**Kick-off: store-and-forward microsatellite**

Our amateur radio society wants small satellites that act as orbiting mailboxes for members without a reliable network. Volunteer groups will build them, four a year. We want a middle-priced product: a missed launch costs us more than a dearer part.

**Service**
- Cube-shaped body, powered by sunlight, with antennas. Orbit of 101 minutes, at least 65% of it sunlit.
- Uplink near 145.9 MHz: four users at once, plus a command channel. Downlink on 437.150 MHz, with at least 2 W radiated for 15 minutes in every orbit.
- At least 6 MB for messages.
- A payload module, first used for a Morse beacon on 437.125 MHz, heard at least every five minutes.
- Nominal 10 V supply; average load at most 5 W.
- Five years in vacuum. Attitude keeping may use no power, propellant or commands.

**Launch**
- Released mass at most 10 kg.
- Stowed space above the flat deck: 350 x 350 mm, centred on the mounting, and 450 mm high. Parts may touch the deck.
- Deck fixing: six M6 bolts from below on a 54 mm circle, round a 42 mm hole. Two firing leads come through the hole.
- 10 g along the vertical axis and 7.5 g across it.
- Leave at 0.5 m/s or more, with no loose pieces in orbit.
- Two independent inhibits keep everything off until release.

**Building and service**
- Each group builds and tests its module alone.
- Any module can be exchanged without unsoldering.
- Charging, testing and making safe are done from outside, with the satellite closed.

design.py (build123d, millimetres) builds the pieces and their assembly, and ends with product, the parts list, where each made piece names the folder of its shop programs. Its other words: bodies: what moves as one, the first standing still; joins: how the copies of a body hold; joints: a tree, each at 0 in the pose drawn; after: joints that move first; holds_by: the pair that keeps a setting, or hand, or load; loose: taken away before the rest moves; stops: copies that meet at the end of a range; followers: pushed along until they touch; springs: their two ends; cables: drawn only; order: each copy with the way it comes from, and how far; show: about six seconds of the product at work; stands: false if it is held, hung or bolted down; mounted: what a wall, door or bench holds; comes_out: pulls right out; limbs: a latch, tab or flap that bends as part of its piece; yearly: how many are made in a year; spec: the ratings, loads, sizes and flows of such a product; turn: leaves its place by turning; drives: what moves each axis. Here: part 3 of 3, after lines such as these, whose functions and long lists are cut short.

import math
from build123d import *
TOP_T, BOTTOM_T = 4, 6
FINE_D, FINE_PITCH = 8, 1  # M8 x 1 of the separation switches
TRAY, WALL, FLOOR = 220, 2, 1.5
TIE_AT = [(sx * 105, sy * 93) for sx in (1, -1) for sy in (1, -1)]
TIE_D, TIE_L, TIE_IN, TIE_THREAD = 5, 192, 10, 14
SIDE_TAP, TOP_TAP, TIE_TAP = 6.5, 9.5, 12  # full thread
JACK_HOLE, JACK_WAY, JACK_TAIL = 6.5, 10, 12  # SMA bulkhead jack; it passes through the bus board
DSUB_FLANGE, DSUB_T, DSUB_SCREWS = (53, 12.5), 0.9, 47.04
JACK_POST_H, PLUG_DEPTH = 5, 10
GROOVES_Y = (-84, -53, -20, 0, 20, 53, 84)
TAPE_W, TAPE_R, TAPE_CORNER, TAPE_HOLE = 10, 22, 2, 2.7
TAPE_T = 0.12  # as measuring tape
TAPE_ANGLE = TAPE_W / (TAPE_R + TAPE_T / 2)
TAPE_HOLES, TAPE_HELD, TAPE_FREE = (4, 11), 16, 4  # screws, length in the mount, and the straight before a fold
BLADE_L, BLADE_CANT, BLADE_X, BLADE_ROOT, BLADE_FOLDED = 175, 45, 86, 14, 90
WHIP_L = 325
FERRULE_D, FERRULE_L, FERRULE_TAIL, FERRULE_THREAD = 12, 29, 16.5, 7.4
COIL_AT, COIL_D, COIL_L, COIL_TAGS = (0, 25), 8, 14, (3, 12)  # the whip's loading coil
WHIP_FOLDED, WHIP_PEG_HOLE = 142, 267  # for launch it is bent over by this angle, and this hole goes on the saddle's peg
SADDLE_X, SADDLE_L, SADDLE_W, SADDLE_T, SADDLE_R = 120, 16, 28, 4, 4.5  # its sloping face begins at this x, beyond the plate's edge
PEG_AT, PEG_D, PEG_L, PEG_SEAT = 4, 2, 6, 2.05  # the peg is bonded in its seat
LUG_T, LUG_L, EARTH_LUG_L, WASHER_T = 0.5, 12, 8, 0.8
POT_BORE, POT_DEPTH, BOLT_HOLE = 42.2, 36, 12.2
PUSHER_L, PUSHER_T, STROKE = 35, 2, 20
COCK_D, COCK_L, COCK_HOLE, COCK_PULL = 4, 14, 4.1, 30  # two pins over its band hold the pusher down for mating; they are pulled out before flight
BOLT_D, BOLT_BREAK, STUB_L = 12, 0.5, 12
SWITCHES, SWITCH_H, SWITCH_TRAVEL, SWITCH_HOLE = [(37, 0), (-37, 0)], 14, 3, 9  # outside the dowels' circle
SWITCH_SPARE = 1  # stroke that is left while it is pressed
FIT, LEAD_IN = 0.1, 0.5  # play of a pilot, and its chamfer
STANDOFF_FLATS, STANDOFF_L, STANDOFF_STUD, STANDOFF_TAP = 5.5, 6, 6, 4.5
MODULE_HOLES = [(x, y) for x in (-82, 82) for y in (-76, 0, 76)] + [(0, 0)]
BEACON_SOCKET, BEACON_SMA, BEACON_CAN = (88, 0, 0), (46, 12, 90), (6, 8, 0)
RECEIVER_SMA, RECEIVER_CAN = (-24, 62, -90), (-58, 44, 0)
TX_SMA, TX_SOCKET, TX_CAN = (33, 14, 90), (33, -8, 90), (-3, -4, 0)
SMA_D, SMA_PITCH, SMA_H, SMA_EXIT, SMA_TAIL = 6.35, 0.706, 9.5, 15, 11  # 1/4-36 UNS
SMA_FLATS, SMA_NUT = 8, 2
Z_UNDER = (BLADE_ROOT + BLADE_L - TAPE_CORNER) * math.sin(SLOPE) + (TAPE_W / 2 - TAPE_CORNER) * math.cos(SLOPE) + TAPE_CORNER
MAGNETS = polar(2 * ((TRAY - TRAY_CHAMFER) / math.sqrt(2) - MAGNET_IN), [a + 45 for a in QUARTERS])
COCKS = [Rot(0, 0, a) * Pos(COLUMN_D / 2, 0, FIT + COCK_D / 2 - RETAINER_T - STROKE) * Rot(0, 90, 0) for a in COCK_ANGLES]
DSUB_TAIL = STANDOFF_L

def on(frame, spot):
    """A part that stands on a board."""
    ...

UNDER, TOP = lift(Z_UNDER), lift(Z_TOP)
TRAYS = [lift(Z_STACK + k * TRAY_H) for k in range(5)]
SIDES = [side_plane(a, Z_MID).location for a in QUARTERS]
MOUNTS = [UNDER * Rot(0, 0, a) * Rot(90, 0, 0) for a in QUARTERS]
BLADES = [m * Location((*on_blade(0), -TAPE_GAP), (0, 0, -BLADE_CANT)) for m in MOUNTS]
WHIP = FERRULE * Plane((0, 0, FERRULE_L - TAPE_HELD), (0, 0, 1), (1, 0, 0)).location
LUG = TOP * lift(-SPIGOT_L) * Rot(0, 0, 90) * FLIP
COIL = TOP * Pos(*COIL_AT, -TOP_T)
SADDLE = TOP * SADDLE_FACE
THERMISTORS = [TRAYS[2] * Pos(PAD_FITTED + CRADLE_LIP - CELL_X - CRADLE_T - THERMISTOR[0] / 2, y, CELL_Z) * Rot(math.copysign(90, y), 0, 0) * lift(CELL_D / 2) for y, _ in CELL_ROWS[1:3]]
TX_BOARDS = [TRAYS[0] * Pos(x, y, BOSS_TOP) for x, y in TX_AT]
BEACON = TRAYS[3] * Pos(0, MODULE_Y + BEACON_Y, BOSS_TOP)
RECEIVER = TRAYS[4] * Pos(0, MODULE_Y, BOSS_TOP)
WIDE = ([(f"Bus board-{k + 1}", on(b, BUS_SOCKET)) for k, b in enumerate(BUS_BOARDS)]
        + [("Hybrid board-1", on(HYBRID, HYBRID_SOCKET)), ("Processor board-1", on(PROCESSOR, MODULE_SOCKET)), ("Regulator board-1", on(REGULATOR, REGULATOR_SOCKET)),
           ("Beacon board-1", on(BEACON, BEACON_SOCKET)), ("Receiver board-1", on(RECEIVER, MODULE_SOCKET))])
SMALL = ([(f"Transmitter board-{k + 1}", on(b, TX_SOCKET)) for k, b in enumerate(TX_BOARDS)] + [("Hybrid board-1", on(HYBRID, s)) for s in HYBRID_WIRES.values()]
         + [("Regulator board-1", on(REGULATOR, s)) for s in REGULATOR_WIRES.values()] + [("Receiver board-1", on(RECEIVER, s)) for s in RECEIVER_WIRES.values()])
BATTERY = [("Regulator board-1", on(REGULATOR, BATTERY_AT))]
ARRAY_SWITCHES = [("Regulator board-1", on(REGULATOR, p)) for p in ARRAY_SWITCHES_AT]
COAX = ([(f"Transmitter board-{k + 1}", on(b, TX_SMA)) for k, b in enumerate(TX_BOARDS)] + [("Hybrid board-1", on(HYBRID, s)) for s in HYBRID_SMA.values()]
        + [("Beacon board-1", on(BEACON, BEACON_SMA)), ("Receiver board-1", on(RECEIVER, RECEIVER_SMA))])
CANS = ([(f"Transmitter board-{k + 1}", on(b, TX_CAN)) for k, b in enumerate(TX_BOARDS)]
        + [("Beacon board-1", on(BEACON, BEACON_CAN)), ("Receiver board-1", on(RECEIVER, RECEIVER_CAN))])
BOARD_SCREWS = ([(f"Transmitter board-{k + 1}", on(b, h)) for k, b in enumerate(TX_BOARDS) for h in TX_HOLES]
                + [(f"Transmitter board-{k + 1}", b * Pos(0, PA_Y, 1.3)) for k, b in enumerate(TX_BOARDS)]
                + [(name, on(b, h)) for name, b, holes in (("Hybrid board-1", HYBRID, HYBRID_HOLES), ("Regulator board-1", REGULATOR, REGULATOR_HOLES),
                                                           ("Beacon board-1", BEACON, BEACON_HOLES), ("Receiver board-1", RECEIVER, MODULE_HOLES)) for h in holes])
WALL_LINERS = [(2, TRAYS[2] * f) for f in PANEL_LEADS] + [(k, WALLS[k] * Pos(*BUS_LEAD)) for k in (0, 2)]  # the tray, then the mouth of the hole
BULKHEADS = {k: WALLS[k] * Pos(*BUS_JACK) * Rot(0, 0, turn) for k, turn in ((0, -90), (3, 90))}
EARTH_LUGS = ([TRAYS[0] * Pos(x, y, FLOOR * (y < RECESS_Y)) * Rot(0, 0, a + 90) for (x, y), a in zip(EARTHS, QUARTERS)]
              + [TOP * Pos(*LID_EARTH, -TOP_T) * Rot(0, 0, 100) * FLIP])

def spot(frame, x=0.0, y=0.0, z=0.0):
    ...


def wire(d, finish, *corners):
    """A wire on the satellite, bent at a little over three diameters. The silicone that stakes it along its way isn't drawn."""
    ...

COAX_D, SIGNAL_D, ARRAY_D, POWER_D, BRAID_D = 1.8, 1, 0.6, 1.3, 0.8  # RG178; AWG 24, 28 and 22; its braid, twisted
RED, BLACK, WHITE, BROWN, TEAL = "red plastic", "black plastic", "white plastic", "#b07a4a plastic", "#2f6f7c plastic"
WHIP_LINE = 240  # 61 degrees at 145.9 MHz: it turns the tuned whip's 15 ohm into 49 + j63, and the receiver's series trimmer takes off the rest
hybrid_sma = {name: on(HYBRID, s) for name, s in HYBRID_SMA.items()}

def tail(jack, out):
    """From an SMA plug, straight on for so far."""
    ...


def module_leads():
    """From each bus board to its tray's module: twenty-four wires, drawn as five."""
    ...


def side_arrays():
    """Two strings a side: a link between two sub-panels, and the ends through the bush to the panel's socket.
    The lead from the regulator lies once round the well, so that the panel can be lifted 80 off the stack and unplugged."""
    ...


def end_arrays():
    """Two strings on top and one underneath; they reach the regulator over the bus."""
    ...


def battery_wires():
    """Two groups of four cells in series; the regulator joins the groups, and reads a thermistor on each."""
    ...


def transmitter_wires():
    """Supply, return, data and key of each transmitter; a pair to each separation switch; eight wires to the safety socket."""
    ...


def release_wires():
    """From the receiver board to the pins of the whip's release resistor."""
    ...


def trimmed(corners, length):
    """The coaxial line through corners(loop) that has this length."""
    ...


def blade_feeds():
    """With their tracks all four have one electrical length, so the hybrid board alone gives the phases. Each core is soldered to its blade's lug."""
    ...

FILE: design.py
def coaxial_lines():
    """Transmitters to the hybrid board; the beacon's line, in three lengths so that the trays can be parted; whip to coil, coil to receiver, and its braid."""
    for board_at, name in zip(TX_BOARDS, ("main", "spare")):
        yield wire(COAX_D, BROWN, *tail(on(board_at, TX_SMA), 12), *tail(hybrid_sma[name], 12)[::-1])
    for jack, bulkhead in zip((hybrid_sma["beacon"], on(BEACON, BEACON_SMA)), BULKHEADS.values()):
        yield wire(COAX_D, BROWN, *tail(jack, 6), *(spot(bulkhead, z=-WALL - JACK_TAIL - run) for run in (10, 0)))
    yield wire(COAX_D, BROWN, *(tail(bulkhead, 0)[0] for bulkhead in BULKHEADS.values()))
    tag, (x, y) = COIL_D / 2 + 2, (RECEIVER_SMA[0], COIL_AT[1])
    start = spot(COIL, -tag, 0, -COIL_TAGS[0])
    yield wire(BRAID_D, "tin", spot(LUG, LUG_L - 1, 0, LUG_T + BRAID_D / 2), spot(COIL, 0, -tag, -COIL_TAGS[1]))
    yield trimmed(lambda loop: [start, spot(TOP, -45, y, -10), spot(TRAYS[4], -45, -loop, 30), spot(TRAYS[4], x, -loop, 23), *tail(on(RECEIVER, RECEIVER_SMA), 10)[::-1]], WHIP_LINE)
    yield wire(BRAID_D, "tin", spot(EARTH_LUGS[4], EARTH_LUG_L - 1, 0, LUG_T + BRAID_D / 2), start - (2, 0, 0))


# ======== Product

def names(piece, first, count=1):
    return [f"{piece}-{first + k}" for k in range(count)]


def batch(piece, k, count):
    """The copies of a piece that belong to the k-th user of so many."""
    return names(piece, k * count + 1, count)


def standing_on(piece, places, *boards):
    return [f"{piece}-{k + 1}" for k, (name, _) in enumerate(places) if name in boards]


def put(copies, way, travel):
    return {"put": copies, "from": [round(v, 4) for v in way], "travel": travel}


def above(copies, travel=50):
    return put(copies, (0, 0, 1), travel)


def below(copies, travel=50):
    return put(copies, (0, 0, -1), travel)


def normal(frame):
    return spot(frame, z=1) - frame.position


def group(name, *steps):
    return {"group": name, "steps": list(steps)}


SOLDERED = (("Module socket", WIDE), ("Wire socket", SMALL), ("Battery socket", BATTERY), ("SMA jack", COAX), ("Shield can", CANS), ("Array switch", ARRAY_SWITCHES))


def fitted_board(name):
    """A board with its sockets, jacks and can soldered on, built aside and set on its bosses."""
    parts = sum((standing_on(piece, places, name) for piece, places in SOLDERED), [])
    parts += [name.replace("Transmitter board", "Output transistor")] * name.startswith("Transmitter")
    under = [below(["Stack header-1"], 15)] * name.startswith("Processor")
    screws = standing_on("Board screw", BOARD_SCREWS, name) or names("Computer screw", 1, len(MODULE_HOLES))
    steps = [group(name.lower(), {"put": [name]}, above(parts, 20), *under), above(["@" + name.lower()]), above(screws)]
    steps += [above(plugs) for piece, places in (("Wire plug", SMALL), ("Battery plug", BATTERY), ("SMA plug", COAX)) if (plugs := standing_on(piece, places, name))]
    return steps + [{"put": plugs, "path": [[6.5, 0, 0], [0, 0, 50]]} for plugs in [standing_on("Module plug", WIDE, name)] if plugs]

def bus_interface(k):
    rear, name = (0, 1, 0), f"bus interface {k + 1}"
    liners = [put([f"Wall liner-{n + 1}"], normal(mouth), 10) for n, (host, mouth) in enumerate(WALL_LINERS) if host == k]
    jack = [step for n, host in enumerate(BULKHEADS) if host == k for step in (put(batch("Bulkhead jack", n, 1), (0, -1, 0), 15), put(batch("Bulkhead nut", n, 1), rear, 15))]
    return [*liners, *jack, group(name, {"put": batch("Bus board", k, 1)}, put(batch("Standoff", k, 2), rear, 10), put(batch("Bus board screw", k, 2), (0, -1, 0), 10),
                                  put(batch("Bus socket", k, 1) + batch("Module socket", k, 1), rear, 15), put(batch("Module plug", k, 1), (1, 0, 0), 10)),
            {"put": ["@" + name], "path": [[0, -8, 0], [0, 0, 50]]}, put(batch("Jack post", k, 2) + batch("Standoff nut", k, 2), rear, 30)]


def magnets(k):
    return above(batch("Magnet", k, len(MAGNETS)))


def sub_panels(numbers, way, small=""):
    carrier_name, cells_name = ("Small cell carrier", "Small solar cells") if small else ("Cell carrier", "Solar cells")
    return [put([f"{carrier_name}-{n}", f"{cells_name}-{n}"], way, 10) for n in numbers]


def order_of_assembly():
    """The stack is built on a stand, screwed to the bottom plate's M5 holes; the bottom cells come last.
    Each blade is built with its line, which is soldered to the lug before that meets the acetal. The blades go on while the bottom tray is open: the bare end of each line
    is threaded up through its liner, earthed, cut to length and given its SMA plug there. When the bolt is tight and locked, the cocking pins and the safety plug are pulled."""
    yield from ({"put": ["Bottom plate-1"]}, above(names("Floor liner", 1, 5), 10), above(["Transmitter tray-1"], 10), magnets(0), above(["Bolt catcher-1"]), above(names("Catcher screw", 1, 3)))
    yield from (above([f"Separation switch-{n}", f"Switch plunger-{n}"]) for n in (1, 2))
    yield from (below(["Safety socket-1"], 20), below(names("Jack post", 11, 2), 20))
    for k, way in enumerate(map(normal, MOUNTS)):
        terminal = [put(batch(piece, k, 1), way, 15) for piece in ("Blade", "Feed lug", "Feed screw", "Blade cheek", "Tape screw")]
        yield group(f"blade {k + 1}", {"put": batch("Blade mount", k, 1)}, put(batch("Tape insert", k, 2), way, 10), above(batch("Mount sleeve", k, 2), 15), *terminal)
        yield from (below([f"@blade {k + 1}"], 20), below(batch("Mount screw", k, 2), 30))
    yield from (above(names("Earth lug", 1, 4)), above(names("Earth screw", 1, 4)))
    yield from bus_interface(0) + fitted_board("Hybrid board-1") + fitted_board("Transmitter board-1") + fitted_board("Transmitter board-2")
    memory = [step for k, socket in enumerate(("Stack socket-1", "Stack connector-1"))
              for step in (group(f"memory {k + 1}", {"put": batch("Memory board", k, 1)}, above([socket], 15)), above([f"@memory {k + 1}"]), above(batch("Spacer", k, len(MODULE_HOLES))))]
    yield group("computer", {"put": ["Module tray-1"]}, magnets(1), *bus_interface(1), *memory, *fitted_board("Processor board-1"))
    packs = []
    for k in range(4):
        outward, (j, column) = (1 - 2 * (k % 2), 0, 0), divmod(k, 2)
        packs += [group(f"cell pair {k + 1}", {"put": [f"Cell cradle-{2 * k + 1}"]}, *(put([f"{piece}-{4 * j + column + n}" for n in (1, 3)], outward, 20) for piece in ("Cell pad", "Battery cell")),
                        put([f"Cell cradle-{2 * k + 2}"], outward, 20)), above([f"@cell pair {k + 1}"]), below(batch("Cradle screw", k, 8), 15)]
    yield group("power", {"put": ["Power tray-1"]}, magnets(2), below(names("Damping rod", 1, len(GROOVES_Y)), 5), *bus_interface(2), *fitted_board("Regulator board-1"), *packs,
                *({"put": batch("Cell thermistor", k, 1), "path": [[round(4 * v, 4) for v in normal(p)], [0, 0, 30]]} for k, p in enumerate(THERMISTORS)))
    yield group("payload", {"put": ["Module tray-2"]}, magnets(3), *bus_interface(3), *fitted_board("Beacon board-1"))
    yield group("receiver", {"put": ["Receiver tray-1"]}, magnets(4), *bus_interface(4), *fitted_board("Receiver board-1"))
    yield from (above([name], 10) for name in ("@computer", "@power", "@payload", "@receiver"))
    yield from (below(names("Tie rod", 1, 4), TIE_L), below(names("Tie washer", 1, 4), 15), below(names("Tie nut", 1, 4), 15))
    yield group("harness", {"put": ["Flat cable-1"]}, {"put": names("Bus plug", 1, 5), "along": "Flat cable-1"})
    yield from (put(["@harness"], (0, 1, 0), 30), put(names("Jack screw", 1, 10) + names("SMA plug", len(COAX) + 1, 2), (0, 1, 0), 30))
    yield group("whip", {"put": ["Whip ferrule-1"]}, put(["Whip-1"], normal(WHIP), 10), put(names("Feed screw", 5, 2), normal(WHIP), 15))
    yield group("lid", {"put": ["Top plate-1"]}, above(names("Lid liner", 1, 2), 10), above(names("Top film", 1, 2), 10), *sub_panels(range(17, 21), (0, 0, 1)),
                above(["Whip base-1"], 15), above(names("Foot screw", 1, 2), 40), above(["@whip"]),
                *(below([copy], 15) for copy in ("Solder lug-1", "Whip washer-1", "Whip nut-1", "Loading coil-1", "Earth lug-5", "Lid earth screw-1")),
                above(names("Feed-through", 1, 2), 15))
    yield from (above(["@lid"], 20), above(names("Top screw", 1, 4), 20))
    for k, way in enumerate(map(normal, SIDES)):
        layers = [put(batch(piece, k, 1), way, 10) for piece in ("Panel frame", "Honeycomb core", "Outer skin", "Side film")]
        layers += [put(batch("Lead bush", k, 1) + batch("Panel socket", k, 1), -way, 10), {"put": batch("Panel plug", k, 1), "path": [[0, 0, -4.5], [round(-10 * v, 4) for v in way]]}]
        yield group(f"side {k + 1}", {"put": batch("Inner skin", k, 1)}, *layers, *sub_panels(range(4 * k + 1, 4 * k + 5), way))
        yield from (put([f"@side {k + 1}"], way, 20), put(batch("Panel screw", k, 6), way, 20))
    # The saddle overhangs a panel, so it follows them; its resistor is renewed from outside after each trial release
    yield group("saddle", {"put": ["Whip saddle-1"]}, put(["Saddle peg-1"], normal(SADDLE), 10))
    yield from (above(["@saddle"], 20), above(names("Saddle screw", 1, 2), 15), above(["Release resistor-1"], 20))
    yield from sub_panels(range(1, 5), (0, 0, -1), "small")
    yield group("launcher side", {"put": ["Launch support-1"]}, above(names("Dowel", 1, 3), 15), above(["Separation spring-1"]), above(["Pusher-1"]), above(["Retainer-1"], 20),
                above(names("Retainer screw", 1, 3), 15), *(put(batch("Cocking pin", k, 1), normal(p), 20) for k, p in enumerate(COCKS)))
    yield from (below(["@launcher side"], 20), below(["Explosive bolt-1", "Bolt stub-1"], 60), below(["Bolt keeper-1"], 15), below(names("Keeper screw", 1, 2), 15))


def joins():
    pairs = lambda a, b, how: [[p, q, how] for p, q in zip(a, b)]
    for a, b in (("Inner skin", "Panel frame"), ("Inner skin", "Honeycomb core"), ("Outer skin", "Panel frame"), ("Outer skin", "Honeycomb core"),
                 ("Lead bush", "Outer skin"), ("Panel socket", "Outer skin"), ("Side film", "Outer skin")):
        yield from pairs(names(a, 1, 4), names(b, 1, 4), "glue")
    films = [f"Side film-{k // 4 + 1}" for k in range(16)] + [f"Top film-{k // 2 + 1}" for k in range(4)]
    yield from pairs(names("Cell carrier", 1, 20), films, "glue")
    yield from pairs(names("Solar cells", 1, 20) + names("Small solar cells", 1, 4), names("Cell carrier", 1, 20) + names("Small cell carrier", 1, 4), "glue")
    trays = ["Transmitter tray-1", "Module tray-1", "Power tray-1", "Module tray-2", "Receiver tray-1"]
    yield from ([rod, host, "glue"] for k, host in enumerate(trays) for rod in batch("Magnet", k, len(MAGNETS)))
    yield from pairs(names("Cell thermistor", 1, 2) * 2, ["Battery cell-4", "Battery cell-6", "Cell cradle-3", "Cell cradle-7"], "glue")
    for copies, host in ((names("Top film", 1, 2), "Top plate-1"), (names("Small cell carrier", 1, 4), "Bottom plate-1"), (names("Feed-through", 1, 2), "Top plate-1"),
                         (names("Damping rod", 1, len(GROOVES_Y)), "Power tray-1")):
        yield from ([c, host, "glue"] for c in copies)
    for piece, places in SOLDERED:
        yield from pairs(names(piece, 1, len(places)), [name for name, _ in places], "solder")
    for a, b, count, how in (("Bus socket", "Bus board", 5, "solder"), ("Output transistor", "Transmitter board", 2, "solder"), ("Panel plug", "Panel socket", 4, "press"),
                             ("Module plug", "Module socket", len(WIDE), "press"), ("Wire plug", "Wire socket", len(SMALL), "press"), ("Battery plug", "Battery socket", 1, "press")):
        yield from pairs(names(a, 1, count), names(b, 1, count), how)
    yield from pairs(["Stack socket-1", "Stack connector-1", "Stack header-1"], names("Memory board", 1, 2) + ["Processor board-1"], "solder")
    yield from (["Release resistor-1", pin, "solder"] for pin in names("Feed-through", 1, 2))
    yield from ([f"{piece}-{k + 1}", f"Blade mount-{k // 2 + 1}", "press"] for piece in ("Tape insert", "Mount sleeve") for k in range(8))
    yield from ([plug, "Flat cable-1", "crimp"] for plug in names("Bus plug", 1, 5))
    yield from ([pin, "Launch support-1", "press"] for pin in names("Dowel", 1, 3))
    yield ["Saddle peg-1", "Whip saddle-1", "glue"]
    for piece, hosts in (("Wall liner", [trays[k] for k, _ in WALL_LINERS]), ("Lid liner", ["Top plate-1"] * 2), ("Floor liner", ["Bottom plate-1"] * 5)):
        yield from pairs(names(piece, 1, len(hosts)), hosts, "glue")


def placed(steps):
    return [c for s in steps for c in (placed(s["steps"]) if "steps" in s else s["put"]) if c[0] != "@"]


def made(name, material, finish, **more):
    return {name: {"folder": name.lower().replace(" ", "_"), "material": material, "finish": finish, **more}}


def thread(male, d, pitch, z0, z1, x=0.0, y=0.0):
    return {"male": male, "d": d, "pitch": pitch, "from": [x, y, z0], "to": [x, y, z1]}


def tape_limb(name, copy, frame, length, fold, angle):
    """For launch a tape is folded toward its hollow side, outside its mount; set free, it snaps straight."""
    return {"name": name, "of": copy, "box": [[fold, -TAPE_W, -2], [length + 1, TAPE_W, 3]], "at": list(spot(frame, fold, 0, TAPE_T)),
            "axis": list(spot(frame, y=1) - frame.position), "range": [-angle, 0]}


def whip_hinge():
    """Place and angle of the hinge that brings the whip's hole on to the peg, and its edges on to the saddle."""
    root, camber = spot(WHIP, z=TAPE_T), TAPE_R * (1 - math.cos(TAPE_ANGLE / 2))
    peg = spot(SADDLE, PEG_AT, 0, PEG_L - SADDLE_T - LEAD_IN) - root
    fold = (WHIP_PEG_HOLE ** 2 - peg.length ** 2) / (2 * (WHIP_PEG_HOLE - peg.Z))
    edge = SADDLE.position - root - (0, 0, fold)
    return fold, math.degrees(math.atan2(edge.X, edge.Z) - math.asin(camber / edge.length))


BLADE_HINGE = TAPE_HELD + TAPE_FREE + TAPE_R * math.tan(math.radians(BLADE_FOLDED / 2))
WHIP_HINGE, WHIP_STOWED = whip_hinge()
ALUMINIUM, SHEET, ACETAL, STAINLESS, TAPE = "aluminium 6061-T6", "aluminium 5052-H32", "acetal (POM)", "stainless steel 303", "stainless spring steel 301"
GOLD, HARD, PALE, PANEL_BLUE, CELL_BLUE, DARK = "#b5a462 metal", "#77736a metal", "#b3a9a0", "#62a9b8", "#4ea0b0", "#10262c"
ORDER = list(order_of_assembly())
ON_LAUNCHER = ["Launch support-1", "Retainer-1", "Separation spring-1", "Explosive bolt-1", "Bolt keeper-1",
               *names("Keeper screw", 1, 2), *names("Dowel", 1, 3), *names("Retainer screw", 1, 3)]
SUB_PANEL, SMALL_PANEL = "solar sub-panel, 20 silicon cells 20 x 20, 10 V 1.56 W", "solar sub-panel, 10 silicon cells 20 x 20, 5 V 0.78 W"
BOLT, SWITCH = "explosive separation bolt M8, 17-4PH, with two-pin initiator, tightened to 7 kN", "plunger switch M8x1, normally closed, gold contacts, stroke 4, 30 V 1 A"
BLADE_LIMBS = [f"blade {k + 1}" for k in range(4)]
MOVING = {"pusher": ["Pusher-1"], **{f"{body} {n}": [f"{piece}-{n}"] for body, piece in (("plunger", "Switch plunger"), ("cocking pin", "Cocking pin")) for n in (1, 2)}}

product = {
    "name": "Amateur store-and-forward microsatellite",
    "yearly": 4,
    "pieces": {
        **made("Transmitter tray", ALUMINIUM, GOLD), **made("Module tray", ALUMINIUM, GOLD), **made("Power tray", ALUMINIUM, GOLD),
        **made("Receiver tray", ALUMINIUM, GOLD, threads=[thread(False, TIE_D, 0.8, 0, TIE_TAP, *p) for p in TIE_AT]),
        **made("Top plate", ALUMINIUM, PALE + " metal"), **made("Bottom plate", ALUMINIUM, PALE + " metal"),
        **made("Tie rod", STAINLESS, "stainless steel", threads=[thread(True, TIE_D, 0.8, 0, TIE_THREAD), thread(True, TIE_D, 0.8, TIE_L, TIE_L - TIE_THREAD)]),
        **made("Inner skin", SHEET, PANEL_BLUE + " paint"), **made("Outer skin", SHEET, PANEL_BLUE + " paint"), **made("Panel frame", SHEET, PANEL_BLUE + " paint"),
        **made("Lead bush", "phenolic laminate", PANEL_BLUE + " plastic"),
        **made("Side film", "PET", "#2a5d6b plastic"), **made("Top film", "PET", "#2b7488 plastic"),
        **made("Blade", TAPE, PALE + " paint", flexible=True), **made("Whip", TAPE, PALE + " paint", flexible=True),
        **made("Blade mount", ACETAL, PALE + " plastic"), **made("Blade cheek", ACETAL, PALE + " plastic"), **made("Whip base", ACETAL, PALE + " plastic"),
        **made("Whip ferrule", "brass C360", "nickel", threads=[thread(True, 4, 0.7, -FERRULE_TAIL, FERRULE_THREAD - FERRULE_TAIL)]),
        **made("Whip saddle", "PPSU", PALE + " plastic"), **made("Cell cradle", "PPSU", "#d9b36a plastic"), **made("Cell pad", "foam", "#b5533c plastic"),  # open-cell silicone
        **made("Shield can", "nickel silver", "nickel"),
        **made("Launch support", ALUMINIUM, HARD), **made("Retainer", ALUMINIUM, HARD), **made("Pusher", STAINLESS, "dark grey paint"),
        **made("Separation spring", "spring steel", "steel"), **made("Bolt catcher", "stainless steel 304", "stainless steel"), **made("Bolt keeper", "stainless steel 304", "stainless steel"),
        **{k: v for name in ("Bus", "Transmitter", "Hybrid", "Processor", "Memory", "Regulator", "Beacon", "Receiver") for k, v in made(name + " board", "FR4", "green").items()},
        "Cell carrier": {"bought": SUB_PANEL, "finish": DARK + " plastic", "material": "FR4", "grams": 9},
        "Solar cells": {"bought": SUB_PANEL, "finish": CELL_BLUE + " paint", "material": "silicon", "grams": 9},
        "Small cell carrier": {"bought": SMALL_PANEL, "finish": DARK + " plastic", "material": "FR4", "grams": 4.5},
        "Small solar cells": {"bought": SMALL_PANEL, "finish": CELL_BLUE + " paint", "material": "silicon", "grams": 4.5},
        "Honeycomb core": {"bought": "perforated aluminium honeycomb core, 4 thick", "finish": "aluminium", "material": "aluminium", "grams": 14},
        "Magnet": {"bought": "Alnico 5 rod magnet 5 x 40", "finish": "blackened steel", "material": "steel", "grams": 5.7},
        "Damping rod": {"bought": "hysteresis rod 1.6 x 185, 80% nickel, 5% molybdenum, iron, annealed in hydrogen, 1.6 A/m", "finish": "steel", "material": "steel", "grams": 3.2},
        "Cell thermistor": {"bought": "NTC thermistor 10k, B 3950, potted for a round face", "finish": "black plastic", "material": "epoxy", "grams": 0.2},
        "Battery cell": {"bought": "nickel-cadmium cell size F, 1.2 V 6 Ah, sleeved, with solder tags", "finish": "#d8c23a plastic", "material": "steel", "grams": 195},
        "Bus socket": {"bought": "D-sub 25 socket, straight, M3 inserts, 5 A", "finish": "gold", "material": "brass", "grams": 12,
                       "threads": [thread(False, 3, 0.5, 0, -DSUB_TAIL, s * DSUB_SCREWS / 2) for s in (1, -1)]},
        "Bus plug": {"bought": "D-sub 25 plug for flat cable, 1 A", "finish": "#2d4f9e plastic", "material": "PBT-GF30", "grams": 10},
        "Flat cable": {"bought": "flat cable 25 x AWG 26, fluoropolymer", "finish": "light grey plastic", "material": "PTFE", "grams": 13},
        "Jack post": {"bought": "D-sub jack post M3", "finish": "nickel", "material": "brass", "grams": 1, "threads": [thread(True, 3, 0.5, 0, -6), thread(False, 3, 0.5, JACK_POST_H, 1)]},
        "Module socket": {"bought": "header JST S24B-PHDSS, 3 A", "finish": "white plastic", "material": "PA6", "grams": 1.5},
        "Module plug": {"bought": "crimp plug JST PHDR-24VS, 3 A", "finish": "#e8e0c8 plastic", "material": "PA6", "grams": 1.4},
        "Wire socket": {"bought": "header JST B4B-PH-K, 2 A", "finish": "white plastic", "material": "PA6", "grams": 0.3},
        "Wire plug": {"bought": "crimp plug JST PHR-4, 2 A", "finish": "#e8e0c8 plastic", "material": "PA6", "grams": 0.3},
        "Battery socket": {"bought": "header Molex Micro-Fit 43045-0412, 5 A", "finish": "black plastic", "material": "PA6", "grams": 0.9},
        "Battery plug": {"bought": "crimp plug Molex Micro-Fit 43025-0400, 5 A", "finish": "dark grey plastic", "material": "PA6", "grams": 0.8},
        "Panel socket": {"bought": "crimp socket Molex 51047-0400, 1 A", "finish": "white plastic", "material": "PA6", "grams": 0.2},
        "Panel plug": {"bought": "crimp plug Molex 51021-0400, 1 A", "finish": "#e8e0c8 plastic", "material": "PA6", "grams": 0.1},
        "SMA jack": {"bought": "SMA jack for boards, 50 ohm", "finish": "gold", "material": "brass", "grams": 1.6, "threads": [thread(True, SMA_D, SMA_PITCH, SMA_H, 4)]},
        "SMA plug": {"bought": "SMA right-angle plug for RG178", "finish": "gold", "material": "brass", "grams": 3.5, "threads": [thread(False, SMA_D, SMA_PITCH, 5, SMA_H)]},
        "Bulkhead jack": {"bought": "SMA bulkhead crimp jack for RG178", "finish": "gold", "material": "brass", "grams": 2.5, "threads": [thread(True, SMA_D, SMA_PITCH, SMA_H, -1)]},
        "Bulkhead nut": {"bought": "SMA panel nut 1/4-36", "finish": "gold", "material": "brass", "grams": 0.4, "threads": [thread(False, SMA_D, SMA_PITCH, 0, SMA_NUT)]},
        **{name: {"bought": part + ", 2 x 20, 2.54 pitch", "finish": "black plastic", "material": "PBT-GF30", "grams": grams} for name, part, grams in (
            ("Stack socket", "socket strip SSQ-120-01-G-D", 4), ("Stack connector", "stack-through socket strip SSQ-120-03-G-D", 5), ("Stack header", "pin strip TSW-120-07-G-D", 2.5))},
        "Standoff": {"bought": "hexagon standoff M3, male and female, 6 long", "finish": "nickel", "material": "brass", "grams": 1.3,
                     "threads": [thread(False, 3, 0.5, 0, STANDOFF_TAP), thread(True, 3, 0.5, STANDOFF_L + STANDOFF_STUD, STANDOFF_L)]},
        "Output transistor": {"bought": "RF power transistor RD15HVF1, TO-220", "finish": "black plastic", "material": "copper", "grams": 2},
        "Array switch": {"bought": "P-channel power MOSFET 60 V, 0.1 ohm, TO-252", "finish": "black plastic", "material": "epoxy", "grams": 0.4},
        "Solder lug": {"bought": "solder lug M4", "finish": "tin", "material": "brass", "grams": 0.3},
        "Earth lug": {"bought": "solder lug M3", "finish": "tin", "material": "brass", "grams": 0.2},
        "Feed lug": {"bought": "solder lug M2.5", "finish": "tin", "material": "brass", "grams": 0.1},
        "Tape insert": {"bought": "INSERT M2.5x4"},
        "Mount sleeve": {"bought": "knurled compression limiter 3.2 x 4.5 x 11", "finish": "brass", "material": "brass", "grams": 0.7},
        "Loading coil": {"bought": "coil 110 to 270 nH with screw core, on a ceramic former with M5 bush", "finish": "white plastic", "material": "ceramic", "grams": 2.5,
                         "threads": [thread(True, 5, 0.8, TOP_T, 0)]},
        "Feed-through": {"bought": "ceramic feed-through terminal 3.7 x 12", "finish": PALE + " plastic", "material": "ceramic", "grams": 0.2},
        "Release resistor": {"bought": "metal film resistor 39 ohm, size 0207, leads 38 long, pulsed at 2.6 W for 10 s", "finish": PALE + " plastic", "material": "ceramic", "grams": 0.2},
        **{name + " liner": {"bought": f"glass-epoxy feed-through bush 4.9 x 4.2 x {length:g}", "finish": "#c9c99a plastic", "material": "FR4", "grams": round(0.01 * length, 2)}
           for name, length in (("Wall", WALL), ("Lid", TOP_T), ("Floor", BOTTOM_T + FLOOR))},
        "Spacer": {"bought": "spacer sleeve 3.2 x 6 x 12.7", "finish": "aluminium", "material": "aluminium", "grams": 0.7},
        "Separation switch": {"bought": SWITCH, "finish": "stainless steel", "material": "stainless steel", "grams": 9, "threads": [thread(True, FINE_D, FINE_PITCH, 0, 1 - FLOOR - BOTTOM_T)]},
        "Switch plunger": {"bought": SWITCH, "finish": "stainless steel", "material": "stainless steel", "grams": 1},
        "Safety socket": {"bought": "D-sub 9 socket, solder cups, 5 A", "finish": "gold", "material": "brass", "grams": 6},
        "Cocking pin": {"bought": "ring pull pin 4 x 14, stainless, with remove-before-flight streamer", "finish": "stainless steel", "material": "stainless steel", "grams": 3.5},
        "Explosive bolt": {"bought": BOLT, "finish": "stainless steel", "material": "stainless steel", "grams": 42},
        "Bolt stub": {"bought": BOLT, "finish": "stainless steel", "material": "stainless steel", "grams": 5, "threads": [thread(True, 8, 1.25, STUB_L, BOLT_BREAK)]},
        # Screws, jack posts and the tie rods' upper ends are set in locking compound, which isn't drawn
        **{name: {"bought": size, "finish": "stainless steel", "material": "stainless steel"} for name, size in (
            ("Top screw", "ISO10642 M4x12"), ("Panel screw", "ISO7380 M3x10"), ("Mount screw", "ISO4762 M3x16"), ("Foot screw", "ISO10642 M3x8"), ("Cradle screw", "ISO10642 M3x10"),
            ("Retainer screw", "ISO10642 M3x8"), ("Tape screw", "ISO4762 M2.5x6"), ("Jack screw", "ISO4762 M3x4"), ("Board screw", "ISO4762 M3x6"), ("Bus board screw", "ISO4762 M3x5"),
            ("Catcher screw", "ISO4762 M3x12"), ("Computer screw", "ISO4762 M3x35"), ("Tie washer", "ISO7089 M5"), ("Tie nut", "ISO7040 M5"), ("Whip nut", "ISO10511 M4"),
            ("Keeper screw", "ISO4762 M3x6"), ("Earth screw", "ISO4762 M3x6"), ("Lid earth screw", "ISO4762 M3x4"), ("Standoff nut", "ISO4032 M3"), ("Dowel", "ISO2338 4x12"),
            ("Feed screw", "ISO4762 M2.5x5"), ("Whip washer", "ISO7089 M4"), ("Saddle screw", "ISO10642 M3x8"), ("Saddle peg", "ISO2338 2x6"))},
    },
    "bodies": {"launcher": ON_LAUNCHER, **MOVING, "satellite": [c for c in placed(ORDER) if c not in sum(MOVING.values(), ON_LAUNCHER)]},
    "joins": list(joins()),
    "joints": [
        {"name": "flight", "type": "turn-slide", "on": "launcher", "moves": "satellite", "at": [0, 0, Z_UNDER], "axis": [0, 0, 1],
         "range": {"slide": [0, 120], "turn": [-360, 360]}, "after": {"flight.slide": 120}, "comes_out": True, "holds_by": ["Explosive bolt-1", "Bolt stub-1"]},
        {"name": "push", "type": "slide", "on": "launcher", "moves": "pusher", "at": [0, 0, Z_UNDER], "axis": [0, 0, 1], "range": [PUSHER_L - POT_DEPTH, STROKE]},
        *({"name": f"switch {k + 1}", "type": "slide", "on": "satellite", "moves": f"plunger {k + 1}", "at": [*p, Z_UNDER], "axis": [0, 0, -1], "range": [-SWITCH_SPARE, SWITCH_TRAVEL]}
          for k, p in enumerate(SWITCHES)),
        # The cocking pins are taken away before flight, so nothing is left that could reach the pusher
        *({"name": f"cock {k + 1}", "type": "slide", "on": "launcher", "moves": f"cocking pin {k + 1}", "at": list(spot(UNDER * p)), "axis": list(normal(p)),
           "range": [0, COCK_PULL], "loose": True} for k, p in enumerate(COCKS))],
    "drives": [],
    "stops": [{"joint": "push", "at": STROKE, "between": ["Pusher-1", "Retainer-1"]}, {"joint": "whip", "at": -WHIP_STOWED, "between": ["Whip-1", "Whip saddle-1"]},
              *({"joint": f"switch {n}", "at": SWITCH_TRAVEL, "between": [f"Switch plunger-{n}", f"Separation switch-{n}"]} for n in (1, 2))],
    "followers": [{"joint": "push", "between": ["Pusher-1", "Bottom plate-1"], "toward": 1},
                  *({"joint": f"switch {n}", "between": [f"Switch plunger-{n}", "Launch support-1"], "toward": 1} for n in (1, 2))],
    "springs": [{"copy": "Separation spring-1", "from": ["launcher", [0, 0, Z_UNDER - POT_DEPTH]], "to": ["pusher", [0, 0, Z_UNDER - PUSHER_T]]}],
    # The blades fold one way round, so that they don't cross, and slide off the launcher's deck with a slight clockwise spin, the way that sunlight turns the body.
    # The whip is bent over, pegged on its saddle and tied there at 20 N with 0.4 polyethylene line, from eye to eye over tape and release resistor; line and deck aren't drawn
    # Held at both ends, its bow rings at 52 Hz and the 52 mm beyond the tie at 180. Launch bends it by 5 N mm, of the 10 that hold a fold; the tip hangs 42 off the cells.
    "limbs": [tape_limb("whip", "Whip-1", WHIP, WHIP_L, WHIP_HINGE, WHIP_STOWED),
              *(tape_limb(name, f"Blade-{k + 1}", BLADES[k], BLADE_L, BLADE_HINGE, BLADE_FOLDED) for k, name in enumerate(BLADE_LIMBS))],
    # Rails, all made on the regulator board and carried to every tray by the flat cable and the bus boards:
    #   arrays    11 strings, 20 V, 0.16 A each, one blocking diode each: side leads, or on one bus wire from the receiver and hybrid boards;
    #             then the two array switches in series, ahead of the charger
    #   battery   8 cells, 9.2 to 11.7 V, 6 Ah, fused at 3 A: battery wires, on a 5 A plug. A step-down converter charges it and keeps the arrays above 19 V; its shunt holds it
    #             to 1.2 A, which is 0.9 A from the arrays. It ends at 11.7 V with the cells at 5 C, and 27 mV lower for each degree more.
    #             On the ground the safety socket brings 20 V to the same converter, behind the array switches and on a bus wire of its own, from a supply that is limited to 1 A
    #   10 V      the battery behind the main switches, 1.8 A peak, on three bus wires; shed at 9.25 V, back at 10.3: one transmitter at a time 1.25 A (interlocked, a 2 A fuse each),
    #             beacon 0.27 A, antenna relay, release resistor 0.26 A (switched on the receiver board: release wires)
    #   8.5 V     step-down converter, 0.06 A: receiver
    #   5 V       step-down converter, 0.12 A: computer, memory, bus boards. Both converters are shed at 8.4 V, and back at 10
    # Energy: 4.7 W reach the battery over an orbit of 101.5 min, 4.3 W after its losses. The loads take 4.1 W: 1.4 W always on, the idle beacon among them;
    #   0.5 W for the beacon's 2.7 W, which sends one minute in three with its key down half the time; 2.2 W for a transmitter's 12.5 W, keyed for 18 min, a whole pass, in each orbit.
    # Stop circuit: two main switches in series, each held off by its own separation switch (hybrid board, bus) and both by the safety plug, which ties their gates to the battery.
    #   Three seconds after release they latch, and no contact matters any more; the safety plug undoes the latch.
    #   Each array switch follows the gate line of one main switch, through a level shifter that the arrays feed, so that an empty battery can still be charged in orbit.
    # Sensors: a thermistor on each bus board and one on a cell, the regulator's shunt, the rails and the power detectors, read through the bus boards' multiplexers.
    #   The thermistor on a second cell steers the charger, with or without the computer.
    "cables": [*module_leads(), *side_arrays(), *end_arrays(), *battery_wires(), *transmitter_wires(), *release_wires(), *blade_feeds(), *coaxial_lines()],
    "order": ORDER,
    "show": [{"move": {"whip": -WHIP_STOWED, **dict.fromkeys(BLADE_LIMBS, -BLADE_FOLDED), "cock 1": COCK_PULL, "cock 2": COCK_PULL}, "seconds": 1},
             {"move": {"flight.slide": 120, **dict.fromkeys(BLADE_LIMBS, 0)}, "seconds": 1.2},
             {"move": {"whip": 0}, "seconds": 0.6}, {"move": {"flight.turn": -360}, "seconds": 4, "steady": True}],
    "stands": False,
    "mounted": ["Launch support-1"],
    "spec": {"grams": 7500 + 600, "volts": 10, "watts": 5,
             "loads": [{"on": "Power tray-1", "newtons": 800, "way": [0, 0, -1]}, {"on": "Power tray-1", "newtons": 600, "way": [1, 0, 0]}]},  # launch: 10 g along, 7.5 g across
}
